Hotels want towels, meals and parcels taken from the front desk to the guest's door without tying up a porter. We make service robots and sell and lease them to hotels, and we need a delivery robot for this work. It travels alone through corridors and lifts, over carpet and hard floors, among guests, children and luggage. It carries two separately locked loads, opens for the right guest, and shows and speaks its messages.

Between trips it should disinfect and air its load spaces, with no harmful light reaching people. Goods must stay shut in against a casual tug, yet staff must be able to get them out when the battery is dead. It charges itself at a dock, and staff can also plug it in. Hotels weigh its price against wages, so this is a middle-priced product: it should look finished, but cost counts in every piece. Our field staff must be able to replace units on site.

| Need | Target or limit |
|---|---|
| Volume | 3,000 a year |
| Payload | 20 kg, 10 kg in each load space |
| Each load space | takes a box 350 x 280 x 240 mm |
| Passage | drives through, and turns round in, 700 mm |
| Height | at most 1,200 mm |
| Mass, empty | at most 60 kg |
| Speed | 1 m/s |
| Ramp | 5°, carpeted, fully laden |
| Lift sills and carpet edges | 10 mm |
| Running time | 9 h from a 48 V battery |
| Hand caught between closing doors | at most 25 N |
| Locked door | holds against a 40 N pull |
| Spilled drink | 0.25 litre stays inside |
| Emergency stop | 22 mm button to IEC 60947-5-1 |

## Design

**Two loads in a 700 mm corridor**

The 700 mm turn sets the plan view. Two 350 mm boxes side by side are already too wide, so the load spaces go one above the other. Each room is 390 wide and 300 high at its mouth. With liners, frame posts and shells the body comes to 459 x 549 mm. The corner farthest from the point between the drive wheels is about 305 mm away, so the robot turns within a 610 mm circle. The stack is a 250 mm base, two rooms with a 45 mm waist between their shelves, and a head: 1,081 mm.

**Keeping the tyres on the floor**

Laden, the robot weighs 68 kg. A 5° slope takes 68 x 9.81 x sin 5° = 58 N, carpet about 27 N (4% of the weight), and 0.5 m/s² another 34 N: 119 N in all. Two direct-drive hub motors of 5 N m on 165 mm tyres give 2 x 5 / 0.0825 = 121 N. The driver's full ramp of 1 m/s² needs 153 N, or 6.3 N m a wheel, for about a second; the motors peak at 14.

Two fixed wheels among four casters would be simplest. But with the front casters on a 10 mm sill, the frame rises 10 x 188 / 342 = 5.5 mm at the drive axle, and both tyres hang in the air. So the casters carry the frame, and each hub motor trails on a sprung arm that lets its tyre drop 9 mm and rise 15. The spring's 50 N, acting 123 mm behind the pivot against the tyre's 86, adds about 72 N to the weight of arm and wheel: 105 N a tyre. The pivot is 45 mm above the floor, so driving forward adds about half the thrust to the tyre load. At a grip of 0.6 that gives 0.6 x 210 / 0.7 = 180 N. Braking relieves the tyres instead and leaves 0.6 x 210 / 1.3 = 97 N. Down the carpeted ramp that still stops the laden robot from 1 m/s in about 0.5 m.

Stiffer springs would pull and brake better, but would take more weight off the casters, which keep the robot upright. That conflict is still open; I return to it below.

**Doors that open beside people**

One door per room would swing about 240 mm past the bumper, into the guest. A shutter needs somewhere to go, and there are only 34 mm between room and outside, with the frame posts in them. I take two leaves a room. Open, they reach only about 25 mm past the bumper, though they span some 785 mm.

The hinge axis lies 214 mm out, close behind the shell, so that the gap at the upright edge stays small. A 40 mm wide gearbox can't sit there. The four worm gearmotors lie in the waist, and each works its door shaft through a 25 mm crank, an 80 mm link and a 25 mm lever. These form a parallelogram, so the leaf gets the motor's torque unchanged, and it stays 40° clear of dead centre. The motor is limited to 1.1 N m and its clutch slips at 2. A hand squeezed sideways between two leaves has the least leverage at the top of the upper pair, whose edges meet about 0.12 m ahead of the hinges, so it feels at most 2 / 0.12 = 17 N.

A worm drive doesn't run backwards, but its clutch lets a leaf be pulled open, so a lock is needed too. A spring latch would keep the goods in when the battery dies. A 50 N holding magnet for each leaf lets go instead. It sits 24 mm from the middle, so at the free edge it holds a straight pull of 50 x 190 / 212 = 45 N. Without power, a fingertip in the laser slot or under the camera pod draws a leaf open against its clutch.

Each leaf hangs on two 6 mm arms of C45, hardened to 38 HRC. If someone leans 100 N on an open leaf's edge, 0.27 m out, each arm takes 13.5 N m in a neck 6.3 mm wide. That is 13,500 / 39.7 = 340 MPa, or 680 if one arm takes it all, against about 950.

**Frame and shells**

A 5 mm steel base plate carries casters, arms and electronics, with the battery low in a tray beneath it. Above stand posts of 20 mm slotted aluminium section, two 2 mm aluminium shelves that box in the door drives, and a folded top plate. A welded frame would need straightening before it could locate four doors. Laser-cut sheet and sawn section need no dedicated tools at 3,000 a year. The door levers and cranks are one stamping, eight to a robot, and 24,000 a year pay for a die.

The shells and leaves are injection moulded in PC-ABS, 3 mm thick. Thermoforming has cheaper tools, but can't form the bosses, ribs and hinge lugs inside. Those round the cabinet are cut from one continuous skin, so their seams match. They need draft and a clear direction of draw, so many holes are drilled afterwards. The liners are ASA, which stands sunlight well; how long it bears the UV-C lamp is to be tested. Their sides reach forward past the hinges and shade the gaps there.

**Sensing, leads and service**

A 270° laser scanner looks out through a slot between base and doors. Stereo cameras and ultrasonic sensors sit below it, contact strips lie behind foam bumpers, and a camera in the pod looks 45° down at the floor ahead. Power and the door boards' data climb behind the rooms on the right, the head's data and the stop button's lead on the left. Each hub motor's lead leaves through its hollow axle and rises with the arm through a notch in the base plate.

Assembly runs upward: base, arms and sensor deck; floor plate with posts and lower liner; waist; lower doors; upper liner, top plate and upper doors; then shells, battery, skirt and head. For service, the battery comes out downward once the skirt is lowered, and a liner draws out forward to reach the door motors. Cap and screen lift off together after four screws in the upper room's ceiling.

**Check against the brief**

- Payload: 10 kg a level. On one 2 mm shelf alone, 95 mm ahead of the posts, that gives 98 x 95 / 257 = 36 MPa, against about 190; met.
- Box: it fits, with 384 mm of width, 260 between the ribs and over 300 of depth, but stands tilted, because its rear rests on the 12 mm ribs that guide the removable divider.
- Passage: 459 mm wide, turning in 610; met. Facing along a 700 mm passage, it can't open both leaves fully.
- Height 1,081 mm and mass 48 kg: met.
- Speed and ramp: a steady 1 m/s takes 58 + 27 = 85 N of the rated 121; met. Gaining 0.5 m/s² leaves 2% of rated torque to spare; carpet drag is to be tested.
- 10 mm sill: from a standstill, doubtful. At full thrust the front casters still carry about 200 N and need some 185 N of push against a square edge, where grip gives 180. Rolling at 1 m/s the robot has 34 J and the lift takes about 3; to be tested. If a sill stops it, it backs off at a crawl, as only the bumper guards its back, and rolls at it. If that fails too, it needs larger front casters.
- Running time: 48 V x 12 Ah = 576 Wh, or 64 W over 9 h. Electronics and magnets draw about 50 W with converter losses. That leaves 14 W for driving, enough for about a third of the time, or less with lamps and fans (10 W while they run) and the coils of the brakes below; to be tested.
- Caught hand: 17 N; met. Above the shoulder, the upper leaf's slanted edge also opens a gap beside the hinge. A soft sensing edge there reverses the leaf at 10 N. If it fails, I estimate up to 60 N on a finger. So the upper leaves close slowly, on no more than 0.8 N m: 60 x 0.8 / 2 = 24 N; whether that still shuts them, and what a finger then feels, is to be tested.
- Locked door: 45 N for a straight pull. A slanting pull has more leverage: 50 x 190 / 277 = 34 N, plus 7 from the clutch, too near 40 to call; to be tested, and a stronger magnet fitted if it slips.
- Spill: a seal 5.5 mm high would hold about half a litre on the level, but less than 60 ml nose down on the ramp. The volume there goes with the square of the seal's height, so the seal on each floor has a 14 mm crest. The floor itself falls 0.55° toward the doors, so the pool reaches 14 / tan 5.55° = 144 mm back. That makes 14 x 144 / 2 x 390 = 393,000 mm³, less about 90,000 for the rounded front corners and the seal itself: 0.3 litre; met. The divider lifts 16 mm to clear the crest, so 20 mm ribs on the ceiling hold its top, and the lamp sits below them.
- Stop button: a 22 mm type in a 22.5 mm hole; size met. Its maker must still certify it to IEC 60947-5-1. Holding on the ramp is missed. Once stopped there, the robot still creeps: its shorted motor windings slow it but can't hold it. Each hub motor needs a spring-applied brake of 1.5 x 58 x 0.0825 / 2 = 3.6 N m, with a hand release so that staff can push a dead robot away; its coil costs running time. How brake and release fit into the wheel has to be worked out.
- Harmful light: not shown. Each lamp must go out unless both its leaves report shut, and what leaks through arm slots, vents and edges has to be measured.
- Charging: contacts under the rear and a socket behind the service cover; the dock isn't drawn yet.
- Volume: the processes suit it. Price: not costed; to be worked out before release.

The weakest point is a sideways push. I estimate that 35 N at 950 mm height unloads the far casters of an empty robot, after which the springs resist up to about 64 N. That is the price of braking on the ramp, and the first thing to test. A child can push that hard, so standing safely among children is missed: the casters must stand further out under a wider base. How far has to be worked out; the 700 mm turn leaves room.

Not yet in the model below:

- Holding up its release: stance, brakes, the lamps' interlock and the dock.

design.py (build123d, millimetres) builds the pieces and their assembly, and ends with product, the parts list, where each made piece names the folder of its shop programs. Its other words: bodies: what moves as one, the first standing still; joins: how the copies of a body hold; joints: a tree, each at 0 in the pose drawn; stops: copies that meet at the end of a range; loops: pins that close a linkage; rolls: how it runs on the floor; springs: their two ends; cables: drawn only; order: each copy with the way it comes from, and how far; show: about six seconds of the product at work; along: threaded on before the wire is fixed; carries: the load of its use; yearly: how many are made in a year; spec: the ratings, loads, sizes and flows of such a product; drives: what moves each axis; tools: tool points with their payload. Part 1 of 4:

FILE: design.py
"""Hotel delivery robot: two hub motors on sprung trailing arms, four casters on the frame, and a cabinet of two levels behind four powered leaves.

It drives toward +y; the origin lies on the floor between the drive wheels. Shells are cut from one skin and keep its origin.
"""

import math
from bisect import bisect
from functools import cache
from itertools import accumulate

from build123d import *


SIDES = (1, -1)  # right, left
UP, DOWN, AHEAD, BACK = (0, 0, 1), (0, 0, -1), (0, 1, 0), (0, -1, 0)
ON_BASE = (Align.CENTER, Align.CENTER, Align.MIN)

# ---------------------------------------------------------------- the skin
WALL = 3
SEAM = 0.6
DRAFT = 0.6
WIDEST_Y = 10


def level(z, rear, front, half, full_rear=4.2, full_front=3.4):
    """A level row of the skin. A row is: rear y, rear z, front y, front z, half width, y of the widest line, fullness behind and in front."""
    return (rear, z, front, z, half, WIDEST_Y, full_rear, full_front)


TRUNK = (level(60, -255, 268, 224), level(130, -260, 272, 228), level(260, -261.5, 270, 229), level(460, -262, 262, 228.7), level(600, -259, 255, 228), level(750, -254, 245, 226.5),
         level(850, -250, 231, 223), level(935, -246, 204, 214), level(1020, -242, 156, 200))
NECK = (level(846, -250.5, 232, 223.8), level(857, -249, 232, 222.2), level(865, -244, 235, 220), level(877, -223, 245, 212), level(888, -211, 255, 208),
        level(905, -203, 260, 206), level(1070, -136, 260, 193))
HEAD = ((-161, 1015, 215, 906, 210, 29, 4.2, 3.4), (-146, 1060, 190, 959, 202, 22, 4.2, 3.5), (-119, 1071, 182, 968, 197, 31, 4.2, 3.7),
        (-72, 1080, 175, 974, 187, 51, 4.3, 4.1), (-37, 1075.5, 169, 979.5, 175, 66, 4.4, 4.4))
BASE_COVER = (level(90, -262, 273.5, 229), level(215, -260, 270.5, 227))
SKIRT = (level(40, -249, 262, 218), level(99, -251, 264, 220))
BUMPER = level(70, -268, 281, 228, 4.2, 3.7)
BUMPER_STEPS = ((41, 11), (45, 4), (54, 0.5), (70, 0), (86, 0.5), (95, 4), (99.5, 10))  # height, inset

SKIRT_Z, SHELL_Z, BUMPER_TOP, SLOT_Z, DOOR_Z, SHOULDER_Z, DOOR_TOP = 26, 74, 101, 222, 251, 850, 935
BAND_Z, BAND_HEIGHT = 577.5, 25
DOOR_EDGE_Y, DOOR_GAP, HINGE_GAP, SLOT_END_Y = 107, 3, 4, -52
DOOR_CORNER = ((DOOR_EDGE_Y, 826), (136, DOOR_TOP))  # the upper leaves' slanted edge
REAR_SEAM, REAR_SEAM_LEAN = (218, -150), 8  # between rear shell and side shells
FRONT_BUMPER_Y, REAR_BUMPER_Y = 148, -158  # where each begins to rise at 45 degrees
COVER_SEAM = ((SLOT_END_Y, 146, 20), (50, 117, 200), (FRONT_BUMPER_Y + 22, BUMPER_TOP - 1))
CHEVRON, CHEVRON_X, CHEVRON_LEAN, CHEVRON_BLEND = ((-66, 834), (60, 950), (-80, 1100)), 197, 35, 18  # the neck's pointed end in each cheek
HEAD_TILT, SCREEN_TILT, HEAD_BAND_HEIGHT = 16, 25, 25
HEAD_PLANE = Plane((0, HEAD[1][0], HEAD[1][1])).rotated((-HEAD_TILT, 0, 0))  # top of the head band
BAND_PLANE, NECK_PLANE = HEAD_PLANE.offset(-HEAD_BAND_HEIGHT), HEAD_PLANE.offset(-WALL)  # its lower edge; top of the neck
CHEEK_TOP = ((74, HEAD[1][1] - (74 - HEAD[1][0]) * math.tan(math.radians(HEAD_TILT)), 60), (110, 974, 40), (DOOR_CORNER[1][0] - DOOR_GAP, DOOR_TOP + 1))
SCREEN_PLANE = Plane((0, HEAD[-1][5], (HEAD[-1][1] + HEAD[-1][3]) / 2)).rotated((-SCREEN_TILT, 0, 0))
GLASS, GLASS_THICK, GASKET_THICK = (-111, 0, 111, 0, 172, 0, 4.4, 4.4), 2, 1
LCD, PICTURE = (278, 166, 7), (257, 144)  # 11.6 inch
HEAD_SCREWS = [(s * x, y) for s in SIDES for x, y in ((62, 22), (181, 108))]  # in the band's plane
CAP_RESTS = [(s * 110, 24) for s in SIDES]
CAP_SCREWS, CAP_SEAT = [(s * 155, y) for s in SIDES for y in (172, 244)], 2  # under the glass
POD, POD_Z, POD_Y = (164, 47), 945, 226
NOTCH_HALF, NOTCH_Z, NOTCH_LEAN = 70, 904, 33  # the dark notch in the upper leaves, under the pod
TOP_CAMERA, TOP_CAMERA_D, TOP_CAMERA_BORE = (0, -68, 1079), 42, 24
STOP_AT, STOP_BORE, NECK_LEAN = (0, -162.5, 1004), 22.5, 22  # IEC 60947-5-1 button hole
SPEAKER_X, SPEAKER_Z, GRILLE_D, GRILLE_PITCH, GRILLE_HOLE = 107, 963, 64, 7.5, 1.8
VENT_X, VENT_Z, VENT_D, VENT_SLANT = 129, (510, 773), 34, 11
SERVICE_Z, SERVICE_D, NAIL_DIP = 360, 90, (9, 1.3)  # radius and depth of the dip over the cover
CAP_DEPTH, CAP_LAND, VENT_BORE, SERVICE_BORE = 6, 2, 28, 68  # the sockets that the round caps snap into
REAR_SCREW_Z, SPRUE_D = (328, 556), 5
SONAR_X, SONAR_PITCH, SONAR_Z, SONAR_BORE = 106, 28, 168, 17
POCKET, POCKET_Z, POCKET_LEAN = ((56, 290), (52, 256), (106, 218), (144, 226), (158, 290)), 195, 30
POCKET_BLEND, POCKET_RIM = 6, 4
SLOT_WALL = ((52, 118), (219, -47))  # the laser sees 270 degrees past these walls

# ---------------------------------------------------------------- running gear and frame
PLATE, SHEET, POST, POST_THREAD, LEAD_IN = 3, 2, 20, 16, 0.5
BASE_Z, BASE_THICK = 98, 5
BASE_TOP = BASE_Z + BASE_THICK
BASE_WINDOWS, FLOOR_HATCH = ((-180, 110, 40), (-54, 130, 60), (156, 100, 70)), (-45, 190, 150)  # y, width, depth
FLOOR_TOP = DOOR_Z + PLATE
WHEEL_X, WHEEL_D, TYRE_WIDTH = 180, 165, 45
AXLE_Z, AXLE_THREAD, AXLE_FLATS, AXLE_END = WHEEL_D / 2, 14, 12, 16
# All four casters carry the frame. Each hub motor trails on an arm whose spring gives its tyre about 105 N; driving forward adds half the thrust to that.
# The front casters stay down to 2.6 m/s2, empty or laden; rated torque gives 2.4 at most, and the driver ramps at 1.
PIVOT_X, PIVOT_Y, PIVOT_Z, PIVOT_D, PIVOT_PLAY = 127, 86, 45, 10, 0.04
PIVOT_LUG, PIVOT_FOOT, PIVOT_LEG, PIVOT_HOLES = 4, 45, 66, 30
PIVOT_TUBE, PIVOT_BUSH, BUSH_GRIP = (18, 12, 40), (10, 12, 9, 18, 1), 0.06
PIVOT_END_PLAY = 0.8  # of the arm between the bent lugs, and of the lugs between the pin's clips
PIVOT_GAP = PIVOT_TUBE[2] + 2 * PIVOT_BUSH[4] + PIVOT_END_PLAY
PIN_CLIP, SHAFT_CLIP = (8, 16, 1), (5, 11, 0.7)  # DIN 6799: groove, outside, thickness
PIN_END, SHAFT_END, SHAFT_LEAD_IN = 3, 3.5, 1.3  # beyond the clip's seat; a door shaft's chamfer is deeper than its flat
PIN_LENGTH = PIVOT_GAP + 2 * (PIVOT_LUG + PIN_END) + PIVOT_END_PLAY
ARM_X, ARM_THICK, ARM_SWING = 140, 5, (-6, 10.5)  # a tyre drops 9 and rises 15: any pair of wheels may stand on a 15 mm sill while the others stay down
WHEEL_NOTCH, AXLE_NOTCH = (-92, 95), (7, 74, 38)  # in the base plate: from and to y; y, width, depth
BUFFER, BUFFER_CONE, BUFFER_AT, BUFFER_TAB = (25, 10), 15, (116, -37), 34
SPRING_D, SPRING_WIRE, SPRING_COILS, SPRING_FREE = 32, 2.5, 5, 63  # 3.1 N/mm; 50 N as fitted, 10 N with the tyre fully down
FRONT_CASTER, REAR_CASTER, CASTER_D, CASTER_TRAIL, CASTER_HOLES, CASTER_PLATE = (112, 176), (120, -166), 75, 22, (55, 42), (70, 58, 3)
STAY_X, STAY_Y, STAY_WIDTH, STAY_LEGS, STAY_HOLES = 50, (257, -245), 40, (42, 54), [(s * 8, -18) for s in SIDES]
BATTERY, BATTERY_PAD, TRAY_Z, TRAY_THICK = (190, 168, 62), (170, 130, 6), 30.5, 1.5
TRAY_SCREWS = [(s * 38, y) for s in SIDES for y in (-97, 97)]
PILLARS = [(s * x, y) for s in SIDES for x, y in ((60, 54), (122, -102), (178, -128))]
FRONT_POST, REAR_POST, POST_TOP = (209.5, 50), (178, -170), 800
SKIRT_SCREWS = [(s * 176, y) for s in SIDES for y in (-104, 104)] + [(0, s * 228) for s in SIDES]
SIDE_TABS, SIDE_SCREW_Z, CHEEK_TAB = [(205, 126), (205, -110)], (300, 530, 770), (180, 86)
SIDE_BOSS_Z, SLOT_FLOOR = (330, 520, 720), 3.9  # the side shells' bosses stand on the floor of the front posts' slots
CONTACT, CONTACT_AT, CONTACT_STUDS = (26, 56, 2), (24, -200), 32
DECK_Z, DECK_SPACER = 153, 50
DECK_POSTS = [(s * x, y) for x, y in ((82, 125), (77, 176)) for s in SIDES]
COVER_POST = 100
COVER_SCREWS = [(s * x, y, BASE_TOP + COVER_POST) for x, y in ((190, 102), (158, 182)) for s in SIDES]
SHROUD_WIDTH, SHROUD_FEET = 70, [(s * 13, 126) for s in SIDES]
LIDAR_Y, LIDAR_D, LIDAR_HOLES = 186, 56, 48
STEREO, STEREO_HOLES, SONAR_Y, SONAR_TURN = (52, 18, 20), 26, 260, 10
GROMMETS, GROMMET_D = [(s * 84, -205) for s in SIDES], 32
BASE_GROMMET, BASE_GROMMET_D = (116, 46), 28  # its bore of 24 passes the battery lead's XT60, 17 across the corners, beside the CAN lead
SKIRT_SOCKETS, SOCKET_BORE, SOCKET_LENGTH, TAPE_LEAD_X = [(18, 213), (0, -134)], 16.2, 14, 24  # GX16

# ---------------------------------------------------------------- electrics
BASE_UNITS = {"Navigation computer": ((0, -74), (146, 96, 45), (160, 60)), "Motor driver": ((0, 156), (116, 86, 31), (130, 56)),
              "Contactor": ((120, -166), (36, 36, 48), (0, 52)), "Converter": ((-120, -166), (40, 38, 22), (0, 52))}  # place, size, holes
POWER_BOARD, MOTION_BOARD, DOOR_BOARD = ((0, -189), (140, 80)), ((0, 22), (90, 70)), ((0, 18), (130, 60))  # place, size
POWER_PLUGS = {"battery": (44, 28), "drives": (44, -10), "coil": (22, 32), "dock": (0, 30), "computer": (-30, 31), "converter": (-48, 31), "motion": (-64, 8),
               "stop": (-50, -33), "switch": (-32, -32), "socket": (-18, -30), "head": (-2, -32), "lower door": (20, -33), "upper door": (40, -33)}
MOTION_PLUGS = {"power": (-18, -28), "battery data": (39, -8), "serial": (8, -28), "rear bumper": (26, -28), "front bumper": (39, 12), "driver": (0, 28), "right sonar": (16, 28), "left sonar": (-16, 28)}
DOOR_PLUGS = {"supply": (0, -24), "lamp": (0, 23), "motor": (12, 24), "magnet": (24, 24), "end sensor": (34, 24), "shut sensor": (46, 24), "fan": (59, 6), "sensing edge": (59, -6)}  # off the middle: one on each side
BOARD_THICK, BOARD_EDGE, BOARD_SPACER, FOOT_THREAD = 1.6, 5, 10, 8
SCREEN_COMPUTER, SPEAKER_Y, SPEAKER_HOLES = ((0, -40), 110, 60), -126, 36
ANTENNAS = [(125, -70), (-125, -70), (-110, 50)]
SERVICE_HEIGHT, SERVICE_HOLES, SERVICE_PITCH = 47, 102, 30
HEAD_STRAP = 4  # thickness of the brackets under neck and head cap

# ---------------------------------------------------------------- cabinet and door drives
TIERS = (0, 1)  # lower, upper
WAIST_Z, WAIST_GAP, TOP_Z = 588, 45, 923
ROOM_WIDTH, ROOM_HEIGHT, ROOM_BACK, LINER_DRAFT = 390, 300, -150, 0.55
ROOM_Z, ROOM_MOUTH = (408, 768), (150, 245)  # middle of each level; y at which width and height hold
LINER_SIDE_Y = ((168, 158), (156, 130))  # front edge of each liner's sides, below and above; they shade the hinge gaps from the lamp
RAIL_Z, RAIL_HEIGHT, LINER_BOSSES = (395, 685), 110, [(s * 118, z) for s in SIDES for z in (-40, 40)]
FAN_HOLES, FAN_THICK, FAN_COLLAR, DUCT_Y, DUCT = 32, 10, 8, -238, (40, 1.5, 65)
LAMP_RISE, LAMP_HOLES, LAMP_LEAD_X, DIVIDER = 116, 130, 30, 4  # the lamp sits below the ceiling's guide ribs
SILL_INSET, SILL_CREST, DIVIDER_LIFT = 15, 14, 16  # a divider lifts over the sill seal's crest
BRACKET_WALL, BRACKET_LEG, BRACKET_LENGTH, BRACKET_HOLE, BAND_BRACKET = 4, 20, 16, 13, (70, 234)
WAIST_SPACERS = [(s * x, 92) for s in SIDES for x in (70, 120)]  # they make one stiff deck of the two shelves
HINGE = (214, 91.5)  # close behind the skin, so that no gap for a finger opens along a leaf's upright edge
SENSING_EDGE, SENSING_EDGE_Z = (4, 1.2, 8), 790  # nose, and thickness and width of its foot: it lines each cheek, where the upper leaf's slanted edge does open a gap
EDGE_RELIEF = ((38.8, 0.16), (37, 0.5))  # diameter and taper about the hinge: each leaf's rear edge passes the side shell by 2
SHAFT_D, SHAFT_PLAY, SHAFT_FLAT, DOOR_SWING, DOOR_LIFT = 8, 0.04, 7, 90, 8
LEVER_AT, NEAR_ARM_AT, FAR_ARM_AT = 6.5, 18, (284, 160)  # along each shaft from the waist's middle
ARM_PLATE, LEVER_PLATE, DOOR_ARM_HOLES, SHOULDER_D = 6, 4, ((-6, 25), (-8.5, 54)), 5  # the shoulders of the door screws locate each leaf on its arms
STOP_PIN, STOP_PIN_AT = (5, 12), (13, 195)  # radius and angle on each arm; at full swing it meets the horn of its hinge block
SLEEVE = (12, 1.5, NEAR_ARM_AT - LEVER_AT - LEVER_PLATE)
BLOCK_LENGTH, BLOCK_TONGUE, BLOCK_THREAD, HINGE_BUSH, HINGE_PLAY = 25, 1.5, 14, (8, 10, 9, 14, 1), 0.1
# Crank, link and lever are a parallelogram that stays 40 degrees clear of dead centre. Over the whole swing a leaf gets no more than the motor's 1.1 N m,
# and 7 to 10 N at its free edge slip the 2 N m clutch. A holding magnet locks it, and lets go at 50 N or without power.
LEVER, LEVER_SPREAD, LINK_LENGTH, MOTOR_X = 25, 22, 80, 178
LINK_WIDTH, LINK_THICK, LINK_BUSH = 14, 3, (SHOULDER_D, 7, 3, 10, 1)
GEARBOX, GEARBOX_NOSE, MOTOR_CAN, MOTOR_HOLES = (58, 40, 28), 18, 54, [(x, y) for x in (-30, 10) for y in (-14, 14)]
END_SENSOR, SENSOR_GAP = (-10, 26), 1.2  # under the crank when its leaf is open; after a slip the motor's pulses are counted anew from here or from the shut sensor
SHUT_SENSOR, SHUT_SENSOR_HOLES, TARGET, TARGETS = (8, 24, 8), [(0, -9), (0, 3)], (8, 1), ((46, 569.5), (55, 608))  # x and z on a lower and an upper leaf
MAGNET, MAGNET_HOLES, MAGNET_LEAD, ARMATURE = (30, 10, 20), 18, 3, 3  # the lead leaves its back, so far off the middle
LOCK_X, LOCK_Z, LOCK_FEET, LOCK_FOOT = 24, (570, 609), [(0, 201), (0, 213)], 12
FINGER_PULL = (45, 252)  # half width and y of the floor plate's notch, where a fingertip gets behind the lower leaves; the upper ones have their notch under the pod
EDGE_SEAL, DUCT_SEAL = 1.7, 2.4  # foam, 2 and 3 thick when free; drawn all but squeezed


# ================================================================ helpers
def tan(degrees):
    return math.tan(math.radians(degrees))


def polar(radius, degrees):
    return Vector(radius, 0).rotate(Axis.Z, degrees)


@cache
def runs(rows):
    """How far along the skin each row lies."""
    return [0, *accumulate((math.dist(a[:2], b[:2]) + math.dist(a[2:4], b[2:4])) / 2 for a, b in zip(rows, rows[1:]))]


def row_at(rows, run):
    """A row between the given ones, on curves that pass through them and never overshoot."""
    marks = runs(rows)
    k = min(max(bisect(marks, run) - 1, 0), len(rows) - 2)

    def rate(i):
        i = min(max(i, 0), len(rows) - 2)
        return [(b - a) / (marks[i + 1] - marks[i]) for a, b in zip(rows[i], rows[i + 1])]

    first, last = ([2 * p * q / (p + q) if p * q > 0 else 0 for p, q in zip(rate(i - 1), rate(i))] for i in (k, k + 1))
    step = marks[k + 1] - marks[k]
    t = (run - marks[k]) / step
    return [(1 - t) ** 2 * ((1 + 2 * t) * a + t * step * p) + t * t * ((3 - 2 * t) * b + (t - 1) * step * q) for a, b, p, q in zip(rows[k], rows[k + 1], first, last)]


def spot(row, angle):
    """The point of a row at an angle: 0 is its right side, 90 its front."""
    rear_y, rear_z, front_y, front_z, half, widest, full_rear, full_front = row
    c, s = math.cos(math.radians(angle)), math.sin(math.radians(angle))
    n, reach = (full_front, front_y - widest) if s > 0 else (full_rear, widest - rear_y)
    r = (abs(c) ** n + abs(s) ** n) ** (-1 / n)
    y = widest + reach * r * s
    return Vector(half * r * c, y, rear_z + (front_z - rear_z) * (y - rear_y) / (front_y - rear_y))


def ring(point):
    """A closed outline through point(angle), as a front and a rear spline."""
    edges = []
    for start in (0, 180):
        angles = [start + 11.25 * k + 3 * math.sin(k * math.pi / 4) for k in range(17)]
        ends = [(point(a + 0.5) - point(a - 0.5)) * 13.6 for a in (angles[0], angles[-1])]
        edges.append(Edge.make_spline([point(a % 360) for a in angles], ends, parameters=list(range(17)), scale=False))
    return Wire(edges)


@cache
def skin(rows, wall=0, count=16):
    """The smooth solid through rows, or the room that a wall leaves inside it."""

    def section(run, flat):
        row, below, above = (row_at(rows, run + d) for d in (0, -0.5, 0.5))

        def sunk(angle):
            out = (spot(row, angle + 0.5) - spot(row, angle - 0.5)).cross(spot(above, angle) - spot(below, angle))
            return spot(row, angle) - out.normalized() * wall

        end = Plane(sunk(270), z_dir=Vector(1, 0, 0).cross(sunk(90) - sunk(270)))
        return ring((lambda angle: sunk(angle).project_to_plane(end)) if flat else sunk)

    return Solid.make_loft([section(runs(rows)[-1] * k / count, k in (0, count)) for k in range(count + 1)])


def inset(row, by, z):
    """A level row made smaller all round and set at a height."""
    return (row[0] + by, z, row[2] - by, z, row[4] - by, *row[5:])


def stack(*rows, ruled=True):
    return Solid.make_loft([ring(lambda angle: spot(row, angle)) for row in rows], ruled)


def trunk_row(z, rows=TRUNK):
    run = z - rows[0][1]
    for _ in range(4):
        run += z - row_at(rows, run)[1]
    return row_at(rows, run)


def on_rear(x, z, rows=TRUNK):
    """The point of the back at x and z."""
    row = trunk_row(z, rows)
    return Vector(x, WIDEST_Y + (row[0] - WIDEST_Y) * (1 - abs(x / row[4]) ** row[6]) ** (1 / row[6]), z)


def on_front(x, z):
    """The point of the leaves' outside at x and z."""
    row = trunk_row(z)
    return Vector(x, WIDEST_Y + (row[2] - WIDEST_Y) * (1 - abs(x / row[4]) ** row[7]) ** (1 / row[7]), z)


def on_side(y, z, depth=0):
    """The point at y and z of the right side's front half, or of what lies so deep under it."""

    def half_width(y, z):
        row = trunk_row(z)
        return row[4] * (1 - ((y - WIDEST_Y) / (row[2] - WIDEST_Y)) ** row[7]) ** (1 / row[7])

    x = half_width(y, z)
    return Vector(x - depth * math.hypot(1, half_width(y + 1, z) - x, half_width(y, z + 1) - x), y, z)


def strip(row, start, end, profile):
    """A profile of (depth, height) corners, led along a level row from one angle to another."""
    sections, count = [], max(6, round(abs(end - start) / 6))
    for k in range(count + 1):
        angle = start + (end - start) * k / count
        inward = Vector(UP).cross(spot(row, angle + 0.5) - spot(row, angle - 0.5)).normalized()
        sections.append(Wire.make_polygon([spot(row, angle) + inward * depth + (0, 0, height) for depth, height in profile]))
    return Solid.make_loft(sections)


def rib(z, start, end, depth=10):
    return strip(trunk_row(z), start, end, ((2, -1), (depth, -0.6), (depth, 0.6), (2, 1)))


def peg(at, along, d, length, draft=0):
    """A pin, boss or hole of diameter d at its start, which narrows by its draft."""
    plane = Plane(at, z_dir=along)
    return Solid.make_cone(d / 2, d / 2 - length * tan(draft), length, plane) if draft else Solid.make_cylinder(d / 2, length, plane)


def outline(corners, plane=Plane.XY, grow=0):
    """A sketch through corners (u, v) or (u, v, radius), grown all round."""
    area = sum(a[0] * b[1] - a[1] * b[0] for a, b in zip(corners, [*corners[1:], corners[0]]))
    with BuildSketch(plane) as sketch:
        Polygon(*[corner[:2] for corner in corners[:: 1 if area > 0 else -1]], align=None)
        for u, v, *radius in corners:
            if radius:
                fillet(sketch.vertices().sort_by_distance((u, v))[0], radius[0])
        if grow:
            offset(amount=grow, kind=Kind.INTERSECTION)
    return sketch.sketch


def both_sides(corners):
    """The corners of a right half, followed by their mirror images."""
    return [*corners, *[(-u, *rest) for u, *rest in reversed(corners)]]


def across(corners, grow=0, start=-300, end=300):
    """A side view (y, z) drawn out along x."""
    return Solid.extrude(outline(corners, Plane.YZ.offset(start), grow).face(), (end - start, 0, 0))


def tapered(corners, plane, height, lean, grow=0):
    """A straight-edged outline that widens by an angle as it rises from its plane."""
    return Solid.make_loft([outline(corners, plane.offset(h), grow + abs(h) * tan(lean)).wire() for h in (0, height)], True)


def wedge(at, way, thickness):
    """A level slab, so thick at a point, that thins by the draft toward a core which leaves against a way."""
    upper = [(u, thickness / 2 + u * tan(DRAFT)) for u in (-20 * thickness, 20 * thickness)]
    plane = Plane(at, x_dir=way, z_dir=Vector(way).cross(Vector(UP)))
    return Solid.extrude(outline(upper + [(u, -v) for u, v in reversed(upper)], plane.offset(-300)).face(), plane.z_dir * 600)


def lug(corners, at, way, full):
    """A flat lug on a place, which is a wall thick at the distance full along the way."""
    blank = Solid.extrude(outline(corners, Plane(at).offset(-1)).face(), (0, 0, WALL + 2))
    return blank & wedge(Vector(at) + Vector(way).normalized() * full + (0, 0, WALL / 2), way, WALL)


def boss(at, along, d, bore, length):
    """For a tapping screw, cored down to the wall."""
    return peg(at, along, d, length, -DRAFT).cut(peg(at, along, bore, length, DRAFT))


def perforation(d, pitch):
    """Hole centres in rings, within a circle."""
    return [(0, 0)] + [(k * pitch * math.cos(i * math.pi / 3 / k), k * pitch * math.sin(i * math.pi / 3 / k)) for k in range(1, int(d / 2 / pitch) + 1) for i in range(6 * k)]


def mirrored(piece):
    with BuildPart() as part:
        add(piece)
        mirror(about=Plane.YZ, mode=Mode.REPLACE)
    return part.part


# ================================================================ shells
def seam_y(x):
    return REAR_SEAM[1] + (x - REAR_SEAM[0]) * tan(REAR_SEAM_LEAN)


def behind_seam(gap=0):
    """All that lies behind the two upright seams."""
    return Solid.extrude(outline(both_sides([(150, seam_y(150) - gap), (300, seam_y(300) - gap), (300, -400)])).face(), (0, 0, 1100))


def rear_shell_view(grow=0):
    rise = BUMPER_TOP - SHELL_Z
    return across([(-100, SHELL_Z), (-100, SHOULDER_Z), (-400, SHOULDER_Z), (-400, BUMPER_TOP), (REAR_BUMPER_Y - rise, BUMPER_TOP, 10), (REAR_BUMPER_Y, SHELL_Z)], grow)


VENTS, SERVICE = [on_rear(s * VENT_X, z) for z in VENT_Z for s in SIDES], on_rear(0, SERVICE_Z)
REAR_SCREWS = [Vector(s * REAR_POST[0], REAR_POST[1] - POST / 2, z) for s in SIDES for z in REAR_SCREW_Z]


def cap_plug(d, draft, floor=0):
    """The body of a round cap or of its socket, from its seat outward."""
    return peg((0, 0, -CAP_DEPTH - floor), UP, d, 16, draft)


def rear_hollows(grow):
    """Sockets for the round caps, and the wells of the four screws."""
    sockets = [(at, VENT_D) for at in VENTS] + [(SERVICE, SERVICE_D)]
    return [*[Plane(at, x_dir=(1, 0, 0), z_dir=BACK) * cap_plug(d + SEAM + 2 * grow, -1, grow) for at, d in sockets],
            *[peg(at + (0, (grow / CAP_LAND - 1) * WALL, 0), BACK, 7.6 + 2 * grow, 70, -DRAFT) for at in REAR_SCREWS]]


REAR_SPRUE = SERVICE + (0, CAP_DEPTH, (SERVICE_D + SERVICE_BORE) / 4)  # under the service cover
HOOK_ANGLES, HOOK_WIDTH = (45, 135, 225, 315), 5


def make_rear_shell(drilled=True):
    with BuildPart() as room:
        add(skin(TRUNK, WALL))
        add(rear_hollows(CAP_LAND), mode=Mode.SUBTRACT)
        for at in VENTS:  # spigots for the ducts
            foot, length = at + (0, CAP_DEPTH + CAP_LAND, 0), DUCT_Y + 10 - at.Y - CAP_DEPTH - CAP_LAND
            add(peg(foot + (0, length, 0), BACK, 36.7, length, -DRAFT).cut(peg(foot, AHEAD, 32.6, length, -DRAFT)), mode=Mode.SUBTRACT)
        add([rib(z, 222, 318) for z in (125, 215, 290, 440, 620, 710, 835)], mode=Mode.SUBTRACT)
    with BuildPart() as part:
        add(skin(TRUNK))
        add(rear_shell_view() & behind_seam(SEAM), mode=Mode.INTERSECT)
        add([room.part, *rear_hollows(0)], mode=Mode.SUBTRACT)
        add(peg(SERVICE + (0, NAIL_DIP[1], SERVICE_D / 2 - 3), BACK, 2 * (NAIL_DIP[0] - NAIL_DIP[1]), WALL, -45), mode=Mode.SUBTRACT)
        add([peg(at, AHEAD, VENT_BORE, 10) for at in VENTS] + [peg(SERVICE, AHEAD, SERVICE_BORE, 10)] + [peg(at, BACK, 4.5, 4) for at in REAR_SCREWS], mode=Mode.SUBTRACT)
        if drilled:
            add(peg(REAR_SPRUE, AHEAD, SPRUE_D, CAP_LAND), mode=Mode.SUBTRACT)
    return part.part


def scoop(grow=0, start=170):
    """The right cheek's notch, whose slanted ledges lead down to the neck."""
    corners = [*CHEVRON, (-400, CHEVRON[2][1]), (-400, CHEVRON[0][1])]
    notch = tapered(corners, Plane.YZ.offset(start), 240 - start, CHEVRON_LEAN, grow / math.cos(math.radians(CHEVRON_LEAN)) + (start - CHEVRON_X) * tan(CHEVRON_LEAN))
    return notch.fillet(CHEVRON_BLEND + grow, notch.edges().sort_by(Axis.Y)[-1:])


def above(z):
    return Solid.make_box(900, 900, 400, Plane((-450, -450, z)))


# The seat of a sensing edge, cut back from the cheek's front edge
CHEEK_SEAT = [(y - SENSING_EDGE[0], *rest) for y, *rest in ((DOOR_EDGE_Y - HINGE_GAP, SENSING_EDGE_Z), (DOOR_EDGE_Y - HINGE_GAP, DOOR_CORNER[0][1], 150), CHEEK_TOP[-1])]


def side_shell_view():
    edge = DOOR_EDGE_Y - HINGE_GAP
    corners = [(-200, SHELL_Z), (FRONT_BUMPER_Y - 3, SHELL_Z), *reversed(COVER_SEAM), (SLOT_END_Y, DOOR_Z, 4), (edge, DOOR_Z), (edge, SENSING_EDGE_Z), *CHEEK_SEAT,
               *reversed(CHEEK_TOP), (-200, HEAD[1][1] + (200 + HEAD[1][0]) * tan(HEAD_TILT))]
    return across(corners, start=172)


def side_flange(grow=0):
    """The step along the right shell's rear edge that lies on the rear post."""
    x = REAR_POST[0] + POST / 2 + WALL - grow
    corners = [(x, seam_y(x) + grow), (260, seam_y(260) + grow), (260, -260), (x, -260)]
    return Solid.extrude(outline(corners).face(), (0, 0, 1100))


@cache
def make_right_shell(drilled=True):
    with BuildPart() as room:
        add(skin(TRUNK, WALL))
        add(above(TRUNK[-1][1] - 5).split(Plane.YZ.offset(CHEVRON_X), Keep.BOTTOM))
        add(scoop(WALL, CHEVRON_X) & above(SHOULDER_Z + 6), mode=Mode.SUBTRACT)
        add(side_flange(WALL) & tapered([(-180, 280), (-130, 280), (-130, 790), (-180, 790)], Plane.YZ.offset(180), 60, 1), mode=Mode.SUBTRACT)
        add([rib(z, -28, 3) for z in (300, 400, 500, 660, 750, 835)], mode=Mode.SUBTRACT)
        add([boss((FRONT_POST[0] + SLOT_FLOOR + 0.05, FRONT_POST[1], z), (1, 0, 0), 5.8, 2.3, 20) for z in SIDE_BOSS_Z], mode=Mode.SUBTRACT)
        for (x, y), z in [(tab, BASE_Z - WALL) for tab in SIDE_TABS] + [(CHEEK_TAB, TOP_Z + SHEET)]:  # forked tabs
            add(lug([(u, v) for v, u in both_sides([(2.2, 3), (2.5, -5), (8, -5), (11, 40)])], (x, y, z), (1, 0, 0), 4), mode=Mode.SUBTRACT)
    with BuildPart() as part:
        add(skin(TRUNK))
        add(side_shell_view(), mode=Mode.INTERSECT)
        add([side_flange(), scoop() & above(SHOULDER_Z)], mode=Mode.SUBTRACT)
        add(room.part, mode=Mode.SUBTRACT)
        if drilled:
            add([peg((*REAR_POST, z), (1, 0, 0), SPRUE_D, POST) for z in SIDE_SCREW_Z], mode=Mode.SUBTRACT)
    return part.part


def make_left_shell():
    return mirrored(make_right_shell())


def pod_form(wall=0):
    """The camera pod's outside, or what lies a wall further in."""
    with BuildPart() as part:
        with BuildSketch(Plane((0, 160, POD_Z), x_dir=(1, 0, 0), z_dir=AHEAD)):
            SlotOverall(POD[0] + 2 - 2 * wall, POD[1] + 2 - 2 * wall)
        extrude(amount=POD_Y - 160 - wall, taper=1.5)
        fillet(part.edges().group_by(Axis.Y)[-1], 20 - wall)
    return part.part


def front_view(half, grow):
    """A view (x, z) from the front, given by its right half, drawn out through the front wall."""
    return Solid.extrude(outline(both_sides(half), Plane.XZ.offset(-160), grow).face(), (0, 100, 0))


def pod_notch(gap):
    return front_view([(POD[0] / 2 + 2, POD_Z - 40), (POD[0] / 2, POD_Z + (POD[1] + 1) / 2, POD[1] / 2)], gap)


def arm_heights(tier):
    """Underside of the near and the far door arm of a level: 0 below, 1 above."""
    return [WAIST_Z + at if tier else WAIST_Z - at - ARM_PLATE for at in (NEAR_ARM_AT, FAR_ARM_AT[tier])]


def door_view(tier, grow=0):
    bottom = BAND_Z + BAND_HEIGHT + 1.5
    lower = [(DOOR_EDGE_Y, DOOR_Z), (400, DOOR_Z), (400, BAND_Z - 1.5), (DOOR_EDGE_Y, BAND_Z - 1.5)]
    upper = [(DOOR_EDGE_Y, bottom), (400, bottom), (400, DOOR_TOP), DOOR_CORNER[1], (*DOOR_CORNER[0], 150)]
    notch = front_view([(NOTCH_HALF, NOTCH_Z, 24), (NOTCH_HALF + 50 * tan(NOTCH_LEAN), NOTCH_Z + 50)], -grow)
    relief = peg((*HINGE, (DOOR_Z, bottom)[tier] - 1), UP, EDGE_RELIEF[tier][0] - 2 * grow, 330, EDGE_RELIEF[tier][1])
    return across((lower, upper)[tier], grow, DOOR_GAP / 2 - grow).cut(notch, relief)


@cache
def right_door(tier, drilled=True):
    with BuildPart() as room:
        add(skin(TRUNK, WALL))
        add([rib(z, (25, 34)[tier], 88, (12, 10)[tier]) for z in ((280, 345, 410, 480, 548), (636, 690, 775, 830))[tier]], mode=Mode.SUBTRACT)  # clear of the door screws
        for z in arm_heights(tier):  # lugs that lie on the arms
            add(lug([(-15, 20, 3), (25, 20), (25, 105), (-15, 59, 3)], (*HINGE, z + ARM_PLATE), (1, 1, 0), 35), mode=Mode.SUBTRACT)
    with BuildPart() as part:
        add(skin(TRUNK))
        add(door_view(tier), mode=Mode.INTERSECT)
        add(room.part, mode=Mode.SUBTRACT)
        if drilled:
            add([peg((HINGE[0] + x, HINGE[1] + y, z), UP, SHOULDER_D, ARM_PLATE + WALL + 1) for z in arm_heights(tier) for x, y in DOOR_ARM_HOLES], mode=Mode.SUBTRACT)
    return part.part


def make_lower_right_door():
    return right_door(0)


def make_lower_left_door():
    return mirrored(right_door(0))


def make_upper_right_door():
    return right_door(1)


def make_upper_left_door():
    return mirrored(right_door(1))


def waist_view(grow=0):
    band = wedge((0, 215, BAND_Z + BAND_HEIGHT / 2), AHEAD, BAND_HEIGHT + 2 * grow)
    return band.split(Plane((0, DOOR_EDGE_Y - 3 - grow, 0), z_dir=AHEAD))


def make_waist_band():
    bosses = [boss((s * BAND_BRACKET[0], BAND_BRACKET[1], WAIST_Z), AHEAD, 6, 2.3, 30) for s in SIDES]
    with BuildPart() as part:
        add(skin(TRUNK))
        add(waist_view(), mode=Mode.INTERSECT)
        add(skin(TRUNK, WALL).cut(*bosses, rib(BAND_Z + 20, 54, 126, 12)), mode=Mode.SUBTRACT)
    return part.part


def cover_form(wall):
    """The base cover's outside, with its camera pockets and screw cups, or what lies a wall further in."""
    low, high = BASE_COVER
    with BuildPart() as part:
        add(stack(inset(low, wall, low[1] - wall), inset(high, wall, high[1] - 0.4 * wall), inset(high, 7 + 0.4 * wall, SLOT_Z - wall)))
        pocket = tapered(POCKET, Plane.XY.offset(POCKET_Z - wall), 32, POCKET_LEAN, wall * tan(45 - POCKET_LEAN / 2))
        pocket = pocket.fillet(POCKET_BLEND + wall, pocket.edges() - pocket.edges().group_by(Axis.Z)[-1])
        add([pocket, pocket.mirror(Plane.YZ)], mode=Mode.SUBTRACT)
        fillet(part.edges(Select.NEW), POCKET_RIM - wall)
        add([peg((x, y, z + WALL - wall), UP, 10 + 1.6 * wall, 22, -2) for x, y, z in COVER_SCREWS], mode=Mode.SUBTRACT)
    return part.part


def cover_view(grow=0):
    return across([(SLOT_END_Y, 300), *COVER_SEAM, (400, BUMPER_TOP - 1), (400, 300)], grow - SEAM)


def slot_wedge(grow, lean, z=SLOT_Z - 2, height=DOOR_Z - SLOT_Z - 1.5):
    """The back of the laser slot; the base's warm air leaves over it."""
    return tapered(both_sides([*SLOT_WALL, (SLOT_WALL[1][0] + 20, SLOT_WALL[1][1] - 20)]), Plane.XY.offset(z), height, lean, grow)


def facet(side):
    """The plane of a stereo camera's window, on the outside of its pocket."""
    a, b = (Vector(side * x, y, POCKET_Z) for x, y in POCKET[1:3])
    out = Vector(UP).cross(b - a).normalized() * side
    return Plane((a + b) / 2 + (Vector(UP) - out * tan(POCKET_LEAN)) * 12, x_dir=(a - b) * side, z_dir=out + Vector(UP) * tan(POCKET_LEAN))


def sonar_plane(side):
    """The front of an ultrasonic pair; its y points ahead."""
    return Plane((side * SONAR_X, SONAR_Y, SONAR_Z)).rotated((0, 0, -side * SONAR_TURN))


SONAR_HOLES = [(sonar_plane(s).from_local_coords((k * SONAR_PITCH / 2, 0)), sonar_plane(s).y_dir) for s in SIDES for k in SIDES]


def make_base_cover(drilled=True):
    with BuildPart() as part:
        add(cover_form(0))
        add(cover_form(WALL), mode=Mode.SUBTRACT)
        add(slot_wedge(0, -1))
        add(slot_wedge(-WALL, DRAFT, SLOT_Z - 5, 40), mode=Mode.SUBTRACT)
        with BuildSketch(Plane.XY.offset(SLOT_Z)), Locations((0, LIDAR_Y - 50)):  # open behind the laser, so that the cover slides off forward
            SlotCenterToCenter(100, LIDAR_D + 4, rotation=90)
        extrude(amount=-5, mode=Mode.SUBTRACT)
        add(tapered(both_sides([(LIDAR_D / 2 + 2, SLOT_WALL[0][1] + y) for y in (-10, 10)]), Plane.XY.offset(SLOT_Z), 40, 1), mode=Mode.SUBTRACT)
        add(cover_view(), mode=Mode.INTERSECT)
        for side in SIDES:
            with BuildSketch(Plane(facet(side).offset(-WALL / 2).origin, facet(side).x_dir, UP)):
                SlotOverall(42, 6.5)
            extrude(amount=10, both=True, mode=Mode.SUBTRACT)
        add([peg(at, UP, 4.5, WALL) for at in COVER_SCREWS], mode=Mode.SUBTRACT)
        if drilled:
            add([peg(at, along, SONAR_BORE, 12) for at, along in SONAR_HOLES], mode=Mode.SUBTRACT)
    return part.part


def skirt_body(wall=0, past=0):
    low, high = SKIRT
    lean = (high[4] - low[4]) / (high[1] - low[1])
    return stack(inset(low, 6 + 0.7 * wall, SKIRT_Z + wall), inset(low, wall, low[1] + 0.2 * wall), inset(high, wall - past * lean, high[1] + past))


def skirt_form(wall):
    """The skirt's outside, with the hollow towers that reach the base plate, or what lies a wall further in."""
    return skirt_body(wall, 10).cut(*[peg((x, y, BASE_Z - WALL + wall), DOWN, 10 + 1.6 * wall, 80, -1.5) for x, y in SKIRT_SCREWS])


def skirt_rim(grow=0):
    """What lies above the skirt's rim, which is lower under the side shells."""
    top, low = BASE_Z - 1, BASE_Z - 12
    view = across([(-400, top), (-150, top), (-135, low), (145, low), (160, top), (400, top), (400, 200), (-400, 200)], grow)
    return view.cut(*[peg((x, y, 80), UP, 26, 21) for x, y in SKIRT_SCREWS])


TAPE_ANGLES, TAPE_Z = {1: (42, 138), -1: (223, 317)}, 68
TAPE_LEADS = [(Vector(TAPE_LEAD_X, 263, TAPE_Z), Vector(BACK)), (Vector(TAPE_LEAD_X, -250, TAPE_Z), Vector(AHEAD))]


def make_skirt(drilled=True):
    with BuildPart() as part:
        add(skirt_form(0))
        add([skirt_form(WALL), skirt_rim(), *[peg((x, y, BASE_Z), DOWN, 4.5, WALL) for x, y in SKIRT_SCREWS]], mode=Mode.SUBTRACT)
        with BuildSketch(Plane.XY.offset(SKIRT_Z)):  # openings for wheels, casters and contact studs
            with GridLocations(2 * WHEEL_X, 0, 2, 1):
                RectangleRounded(TYRE_WIDTH + 9, 160, 8)
            with Locations(CASTERS):
                Circle(65)
            with Locations((0, CONTACT_AT[1])), GridLocations(2 * CONTACT_AT[0], CONTACT_STUDS, 2, 2):
                Circle(2.25)
            with Locations((0, -135), (0, 150)), GridLocations(10, 0, 7, 1):  # cooling slots
                SlotOverall(44, 4, rotation=90)
        extrude(amount=WALL, mode=Mode.SUBTRACT)
        if drilled:
            add([peg(at - way, way, 5, 6) for at, way in TAPE_LEADS], mode=Mode.SUBTRACT)
    return part.part


def tape_row():
    return row_at(SKIRT, TAPE_Z - SKIRT[0][1])


def bumper_view(way, grow=0):
    y, rise = (FRONT_BUMPER_Y if way > 0 else REAR_BUMPER_Y) + way * 2, BUMPER_TOP - SHELL_Z
    return across([(y, 30), (y, SHELL_Z), (y + way * (rise + 9), BUMPER_TOP + 9), (way * 400, BUMPER_TOP + 9), (way * 400, 30)], grow)


def bumper(way):
    start, end = TAPE_ANGLES[way]
    with BuildPart() as part:
        add(stack(*[inset(BUMPER, by, z) for z, by in BUMPER_STEPS], ruled=False))
        add(bumper_view(way), mode=Mode.INTERSECT)
        add(skirt_body(0, 10), mode=Mode.SUBTRACT)
        add(strip(tape_row(), start - 1, end + 1, ((2, -12), (-5.5, -10), (-5.5, 10), (2, 12))), mode=Mode.SUBTRACT)  # channel for the tape switch
    return part.part


def make_front_bumper():
    return bumper(1)


def make_rear_bumper():
    return bumper(-1)


def within_cheeks(grow=0):
    """The room that the two cheeks leave to the neck and the head band."""
    side = scoop(grow - SEAM)
    middle = Solid.extrude(side.faces().sort_by(Axis.X)[0], (-340, 0, 0))
    return middle.fuse(side, side.mirror(Plane.YZ), Solid.make_box(460, 210, 260, Plane((-230, -310, 830))))


def head_opening(grow=0):
    """The opening in the flanges of neck and band."""
    view = outline(both_sides([(170, 32, 70), (176, 420)]), HEAD_PLANE.offset(40), grow)
    return Solid.extrude(view.face(), HEAD_PLANE.z_dir * (-41 - 2 * WALL))


def neck_form(wall):
    return skin(NECK, wall, 32).split(NECK_PLANE.offset(-wall), Keep.BOTTOM)


STOP_PLANE = Plane(STOP_AT, x_dir=(1, 0, 0), z_dir=(0, -1, tan(NECK_LEAN)))
HEAD_HOLES = [HEAD_PLANE.from_local_coords(place) for place in HEAD_SCREWS]
GRILLE_STROKE = 7
GRILLE_HOLES = [on_rear(s * SPEAKER_X + u, SPEAKER_Z + v * STOP_PLANE.y_dir.Z, NECK) + STOP_PLANE.z_dir for s in SIDES for u, v in perforation(GRILLE_D, GRILLE_PITCH)]


def make_neck(drilled=True):
    out = STOP_PLANE.z_dir
    with BuildPart() as part:
        add(neck_form(0))
        add(within_cheeks() & above(SHOULDER_Z + SEAM), mode=Mode.INTERSECT)
        add([neck_form(WALL), head_opening()], mode=Mode.SUBTRACT)
        if drilled:
            add([peg(STOP_PLANE.origin - out * 8, out, STOP_BORE, 16), *[peg(at, -HEAD_PLANE.z_dir, 4.5, 3 * WALL) for at in HEAD_HOLES]], mode=Mode.SUBTRACT)
            add([peg(at, -out, GRILLE_HOLE, GRILLE_STROKE) for at in GRILLE_HOLES], mode=Mode.SUBTRACT)
    return part.part


def band_form(wall):
    return skin(HEAD, wall, 20).split(HEAD_PLANE.offset(-wall), Keep.BOTTOM)


def make_head_band(drilled=True):
    with BuildPart() as part:
        add(band_form(0))
        split(bisect_by=BAND_PLANE)
        add(within_cheeks(), mode=Mode.INTERSECT)
        add([band_form(WALL), head_opening()], mode=Mode.SUBTRACT)
        if drilled:
            add([peg(at, -HEAD_PLANE.z_dir, 4.5, WALL) for at in HEAD_HOLES], mode=Mode.SUBTRACT)
    return part.part


def cap_form(wall):
    """The head cap's outside, with the rebate for the glass and the screw cups under it, or what lies a wall further in."""
    depth = GLASS_THICK + GASKET_THICK
    with BuildPart() as part:
        add(skin(HEAD, wall, 20))
        if wall:
            split(bisect_by=SCREEN_PLANE.offset(-depth - 0.8 * wall), keep=Keep.BOTTOM)
        else:
            add(SCREEN_PLANE * stack(inset(GLASS, -0.3, -depth), inset(GLASS, -1.2, 1)), mode=Mode.SUBTRACT)
        add([peg(HEAD_PLANE.from_local_coords((x, y, CAP_SEAT + WALL - wall)), HEAD_PLANE.z_dir, 10 + 1.4 * wall, 50, -1) for x, y in CAP_SCREWS], mode=Mode.SUBTRACT)
    return part.part


def cap_view(grow=0):
    corners = [(-250, HEAD[1][1] + (250 + HEAD[1][0]) * tan(HEAD_TILT)), *CHEEK_TOP, (400, DOOR_TOP + 1), (400, 1300), (-250, 1300)]
    return across(corners, grow - SEAM).cut(pod_notch(SEAM - grow))

def make_head_cap(drilled=True):
    with BuildPart() as part:
        add(cap_form(0))
        add(cap_view(), mode=Mode.INTERSECT)
        add(cap_form(WALL), mode=Mode.SUBTRACT)
        add(Compound([boss(HEAD_PLANE.from_local_coords(at), HEAD_PLANE.z_dir, 8, 5, 30) for at in CAP_RESTS]) & skin(HEAD, WALL - 1, 20))
        with BuildSketch(SCREEN_PLANE):
            RectangleRounded(LCD[0] + 3, LCD[1] + 5, 2)
        extrude(amount=8, dir=-HEAD_PLANE.z_dir, mode=Mode.SUBTRACT)
        add([peg(HEAD_PLANE.from_local_coords((x, y, CAP_SEAT)), HEAD_PLANE.z_dir, 4.5, WALL) for x, y in CAP_SCREWS], mode=Mode.SUBTRACT)
        add(peg(TOP_CAMERA, UP, TOP_CAMERA_D + 0.5, 4, -20), mode=Mode.SUBTRACT)
        if drilled:
            add(peg(TOP_CAMERA, DOWN, TOP_CAMERA_BORE, 10), mode=Mode.SUBTRACT)
    return part.part


POD_BACK = Plane((0, 190, POD_Z), x_dir=(1, 0, 0), z_dir=(0, 1, tan(26)))
POD_TAB_Y, POD_SCREW_X, POD_WALL, POD_CAMERA_TILT = 197, 54, 2, 45
POD_CAMERA = Plane((0, 196, POD_Z + 6), x_dir=(-1, 0, 0), z_dir=(0, 1, -tan(POD_CAMERA_TILT)))  # it sees the floor from 0.2 to 3.2 m ahead of the bumper


def make_camera_pod():
    seats = [(s * POD_SCREW_X, POD_TAB_Y, POD_Z) for s in SIDES]
    with BuildPart() as part:
        add(pod_form())
        split(bisect_by=POD_BACK)
        add(pod_form(POD_WALL), mode=Mode.SUBTRACT)
        add(Compound([boss(at, AHEAD, 6.5, 2.8, 40) for at in seats]) & pod_form(POD_WALL / 2))
    return part.part


CAP_WALL, CATCH = 2, -CAP_DEPTH - CAP_LAND - 0.05


def cap_face(slant):
    return Plane.XY.offset(0.3).rotated((0, slant, 0))


def round_a_cap(*steps):
    """A block through steps (z, inner radius, outer radius, width) at each of a cap's hooks."""
    block = Solid.make_loft([Wire.make_polygon([(a, -w / 2, z), (b, -w / 2, z), (b, w / 2, z), (a, w / 2, z)]) for z, a, b, w in steps], True)
    return [block.rotate(Axis.Z, angle) for angle in HOOK_ANGLES]


def hook_windows(r, grow=0):
    """Where the mould reaches down to the barbs."""
    return round_a_cap((CATCH - grow, r - grow, r + 1.1 + grow, HOOK_WIDTH + 0.6), (6, r - 0.15 - grow, r + 1.3 + grow, HOOK_WIDTH + 1))


VENT_HOOKS = VENT_BORE / 2 - 0.3


def make_vent_cap():
    """A plate whose face slants across z = 0, on a ring that seats in the socket; hooks snap behind the socket's land."""
    r = VENT_HOOKS
    with BuildPart() as part:
        add(cap_plug(VENT_D, DRAFT).split(cap_face(VENT_SLANT).offset(-CAP_WALL)))
        add(boss((0, 0, -CAP_DEPTH), UP, VENT_D - 1.2, VENT_D - 3.4, 12))
        add(round_a_cap((CATCH - 2.5, r - 1.1, r - 0.2, HOOK_WIDTH - 0.4), (CATCH - 0.4, r - 1.2, r + 0.75, HOOK_WIDTH), (5, r - 1.5, r + 0.75, HOOK_WIDTH + 0.3)))
        add(hook_windows(r), mode=Mode.SUBTRACT)
        split(bisect_by=cap_face(VENT_SLANT), keep=Keep.BOTTOM)
        with Locations(*perforation(VENT_BORE - 6, 5.2)):
            Cylinder(1.4, 12, mode=Mode.SUBTRACT)
    return part.part


def make_service_cover():
    """A soft bung over the main switch and the charge socket. It seats on a ring, and the bead on its spigot catches behind the socket's land."""
    with BuildPart() as part:
        add(cap_plug(SERVICE_D, DRAFT).split(cap_face(0).offset(-CAP_WALL)))
        add(boss((0, 0, -CAP_DEPTH), UP, SERVICE_D - 7, SERVICE_D - 9.2, 12))
        revolve(outline([(SERVICE_BORE / 2 + r, z) for r, z in ((-1.1, CATCH - 4), (-0.3, CATCH - 4), (0.6, CATCH - 1.2), (0.25, CATCH - 0.2), (0.4, 2), (-1.25, 2))], Plane.XZ), Axis.Z)
        split(bisect_by=cap_face(0), keep=Keep.BOTTOM)
        with Locations((0, SERVICE_D / 2 + 10)):  # notch for a finger nail
            Cylinder(12, 16, mode=Mode.SUBTRACT)
    return part.part


# ================================================================ liners
def liner_form(tier, grow):
    """The room of a level, which widens toward the doors, grown by a wall."""
    narrower, lower = ((y - ROOM_BACK) * tan(LINER_DRAFT) for y in ROOM_MOUTH)
    with BuildPart() as part:
        with BuildSketch(Plane((0, ROOM_BACK - grow, ROOM_Z[tier]), x_dir=(1, 0, 0), z_dir=AHEAD)):
            Rectangle(ROOM_WIDTH + 2 * (grow - narrower), ROOM_HEIGHT + 2 * (grow - lower))
        extrude(amount=450, taper=-LINER_DRAFT)
        fillet(part.edges().group_by(Axis.Y)[0].filter_by(Axis.Z), 40 + grow)
        mouth = part.faces().sort_by(Axis.Y)[-1].edges()
        fillet([e for k in (0, -1) for e in part.faces().sort_by(Axis.Z)[k].edges() if e not in mouth], 8 + grow)
    return part.part


def sill_row(tier):
    """The skin's row round a level's floor, which falls toward the doors."""
    z = ROOM_Z[tier] - ROOM_HEIGHT / 2
    rear, _, front, _, *rest = trunk_row(z)
    return (*[v for y in (rear, front) for v in (y, z + (ROOM_MOUTH[1] - y) * tan(LINER_DRAFT))], *rest)


def liner_reach(tier, back=0):
    """How far a liner reaches: floor and ceiling follow the doors, the sides end ahead of the hinges."""
    (low, high), z = LINER_SIDE_Y[tier], ROOM_Z[tier]
    sides = across([(-300, z - 220), (low - back, z - 220), (low - back, z), (high - back, z + 150), (high - back, z + 220), (-300, z + 220)])
    sill = [inset(sill_row(tier), SILL_INSET + back, z - h) for h in (210, 130)]
    return sides.fuse(stack(*sill, inset(trunk_row(z + 147), SILL_INSET + back + 14 * tier, z + 210)))


def guide_ribs(tier):
    """Two ribs each on floor and ceiling and four on the back, between which the divider stands."""
    z, ribs = ROOM_Z[tier], []
    for side in SIDES:
        near, far = side * (DIVIDER / 2 + 0.3), side * (DIVIDER / 2 + 3.5)
        for low, high, length in ((-149, -134, 100), (126, 149, 100), (-110, -30, 12), (30, 90, 12)):
            corners = [(near, z + low), (far, z + low), (far, z + high), (near, z + high)]
            if length > 50:
                corners = [(x, h + math.copysign(4, h - z) * (abs(h - z) > 145)) for x, h in corners]
            ribs.append(tapered(corners, Plane.XZ.offset(1 - ROOM_BACK), -length, -LINER_DRAFT))
    return ribs


def arm_slot(tier, grow=0):
    """A slot in a liner's sides for the far door arms, which end flush with the room; the near ones lie in the waist."""
    z = arm_heights(tier)[1]
    low, high = z - 2 - DOOR_LIFT * (1 - tier), z + ARM_PLATE + 2 + DOOR_LIFT * tier
    return across([(HINGE[1] - 11, low), (190, low - 2), (190, high + 2), (HINGE[1] - 11, high)], grow)


def driver_holes(tier):
    """Ways (place outside the wall, direction, diameter) for the screws of the side shells and the head, which are driven from the room."""
    z = ROOM_Z[tier]
    sides = [((s * (ROOM_WIDTH / 2 + WALL), FRONT_POST[1], h), (-s, 0, 0), 7) for s in SIDES for h in SIDE_BOSS_Z if abs(h - z) < ROOM_HEIGHT / 2]
    return sides + [((x, y, z + ROOM_HEIGHT / 2 + WALL), DOWN, 9) for x, y in HEAD_FEET if tier]


def liner(tier, drilled=True):
    back, seat = ROOM_BACK - WALL, REAR_POST[1] - POST / 2
    fans = [Vector(s * VENT_X, back - FAN_COLLAR, VENT_Z[tier]) for s in SIDES]
    fan_bosses = [at + Vector(k, 0, k) * FAN_HOLES / 2 for at in fans for k in SIDES]
    rail_bosses = [(x, seat, RAIL_Z[tier] + z) for x, z in LINER_BOSSES]
    with BuildPart() as part:
        add(liner_form(tier, WALL))
        add(liner_reach(tier), mode=Mode.INTERSECT)
        add([boss(at, AHEAD, 8, 3.4, back - seat + 1) for at in rail_bosses] + [boss(at, AHEAD, 6.5, 2.3, FAN_COLLAR + 1) for at in fan_bosses])
        add([peg(at, AHEAD, 40, FAN_COLLAR + 1, -1).cut(peg(at, AHEAD, 37, FAN_COLLAR + 1, 1)) for at in fans])
        add(liner_form(tier, 0).cut(*guide_ribs(tier)), mode=Mode.SUBTRACT)
        with BuildSketch(Plane.XZ.offset(-ROOM_BACK)):
            with Locations([(at.X, at.Z) for at in fans]), GridLocations(0, 6, 1, 4):  # finger guard for each fan
                SlotOverall(28, 3.5)
            with Locations((0, ROOM_Z[tier] + LAMP_RISE)):  # the lamp's screws and lead
                with GridLocations(LAMP_HOLES, 0, 2, 1):
                    Circle(1.7)
                with Locations((LAMP_LEAD_X, 0)):
                    Circle(4)
        extrude(amount=WALL, mode=Mode.SUBTRACT)
        add(arm_slot(tier), mode=Mode.SUBTRACT)
        if drilled:
            add(peg((0, back, ROOM_Z[tier]), AHEAD, SPRUE_D, WALL), mode=Mode.SUBTRACT)  # where the sprue stood
            for place, way, d in driver_holes(tier):
                add(peg(Vector(place) + Vector(way) * 3 * WALL, -Vector(way), d, 3 * WALL), mode=Mode.SUBTRACT)
    return part.part


def make_lower_liner():
    return liner(0)


def make_upper_liner():
    return liner(1)


# ================================================================ chassis
def folded(path, thickness, plane):
    """The section of a sheet whose middle follows a path; every bend has an inner radius of one thickness."""
    points = [Vector(*p) for p in path]
    ways = [(b - a).normalized() for a, b in zip(points, points[1:])]
    faces = {side: [] for side in SIDES}
    for k, point in enumerate(points):
        before, after = ways[max(k - 1, 0)], ways[min(k, len(ways) - 1)]
        mitre, turn = Vector(UP).cross(before + after) / (1 + before.dot(after)), before.cross(after).Z
        for side in SIDES:
            corner = point + mitre * (side * thickness / 2)
            faces[side].append((corner.X, corner.Y, *([thickness * (1 if side * turn > 0 else 2)] if abs(turn) > 1e-6 else [])))
    return outline(faces[1] + faces[-1][::-1], plane)


def grid(at, dx, dy):
    """Two or four places about a middle."""
    return sorted({(at[0] + i * dx / 2, at[1] + k * dy / 2) for i in SIDES for k in SIDES})


def bores(table, depth, plane=Plane.XY):
    """Holes from a table of diameter: places. A tapped hole is drawn at its thread's size."""
    return [peg(plane.from_local_coords(tuple(at[:2])), plane.z_dir, d, depth) for d, places in table.items() for at in places]


CASTERS = [(s * x, y) for x, y in (FRONT_CASTER, REAR_CASTER) for s in SIDES]
CASTER_SCREWS = [at for caster in CASTERS for at in grid(caster, *CASTER_HOLES)]
PIVOT_SCREWS = [at for s in SIDES for at in grid((s * PIVOT_X, PIVOT_Y), 0, PIVOT_HOLES)]
STAYS = [Pos(s * STAY_X, y, BASE_Z) * Rot(0, 0, 180 * (y < 0)) for y in STAY_Y for s in SIDES]
STAY_SCREWS = [tuple((stay * Pos(*hole)).position) for stay in STAYS for hole in STAY_HOLES]
UNIT_SCREWS = [at for middle, _, holes in BASE_UNITS.values() for at in grid(middle, *holes)]
BOARD_POSTS = [at for middle, size in (POWER_BOARD, MOTION_BOARD) for at in grid(middle, *(v - 2 * BOARD_EDGE for v in size))]


def windows(*sizes):
    """Openings (y, width, depth) on the middle line."""
    with BuildSketch() as sketch:
        for y, width, depth in sizes:
            with Locations((0, y)):
                RectangleRounded(width, depth, 12)
    return sketch.sketch


def make_base_plate():
    half, notch, (rear, front) = 213, ARM_X - 3, WHEEL_NOTCH
    holes = {3: BOARD_POSTS, 4: UNIT_SCREWS + DECK_POSTS + SKIRT_SCREWS + both_sides(SIDE_TABS), 4.5: COVER_SCREWS,
             5: TRAY_SCREWS + CASTER_SCREWS + PIVOT_SCREWS + STAY_SCREWS, 5.5: PILLARS, 6: both_sides([BUFFER_AT]), BASE_GROMMET_D: [BASE_GROMMET], SOCKET_BORE: SKIRT_SOCKETS}
    with BuildPart() as part:
        extrude(outline(both_sides([(half, -238, 105), (half, rear, 3), (notch, rear, 6), (notch, front, 6), (half, front, 3), (half, 252, 135)])), BASE_THICK)
        with BuildSketch(), Locations(both_sides([(notch, AXLE_NOTCH[0])])):  # the axle nuts and the motor leads rise here
            RectangleRounded(*AXLE_NOTCH[1:], 8)
        extrude(amount=BASE_THICK, mode=Mode.SUBTRACT)
        extrude(windows(*BASE_WINDOWS), BASE_THICK, mode=Mode.SUBTRACT)  # cooling air from the skirt's slots
        add(bores(holes, BASE_THICK), mode=Mode.SUBTRACT)
    return part.part


def make_floor_plate():
    with BuildPart() as part:
        extrude(outline(both_sides([(221, -250, 130), (221, 264, 152), (FINGER_PULL[0] + 10, 264, 8), (*FINGER_PULL, 8)])), PLATE)
        extrude(windows(FLOOR_HATCH), PLATE, mode=Mode.SUBTRACT)  # over the computer, reached with the lower liner drawn out
        add(bores({5.5: PILLARS + both_sides([FRONT_POST, REAR_POST]), GROMMET_D: GROMMETS}, PLATE), mode=Mode.SUBTRACT)
    return part.part
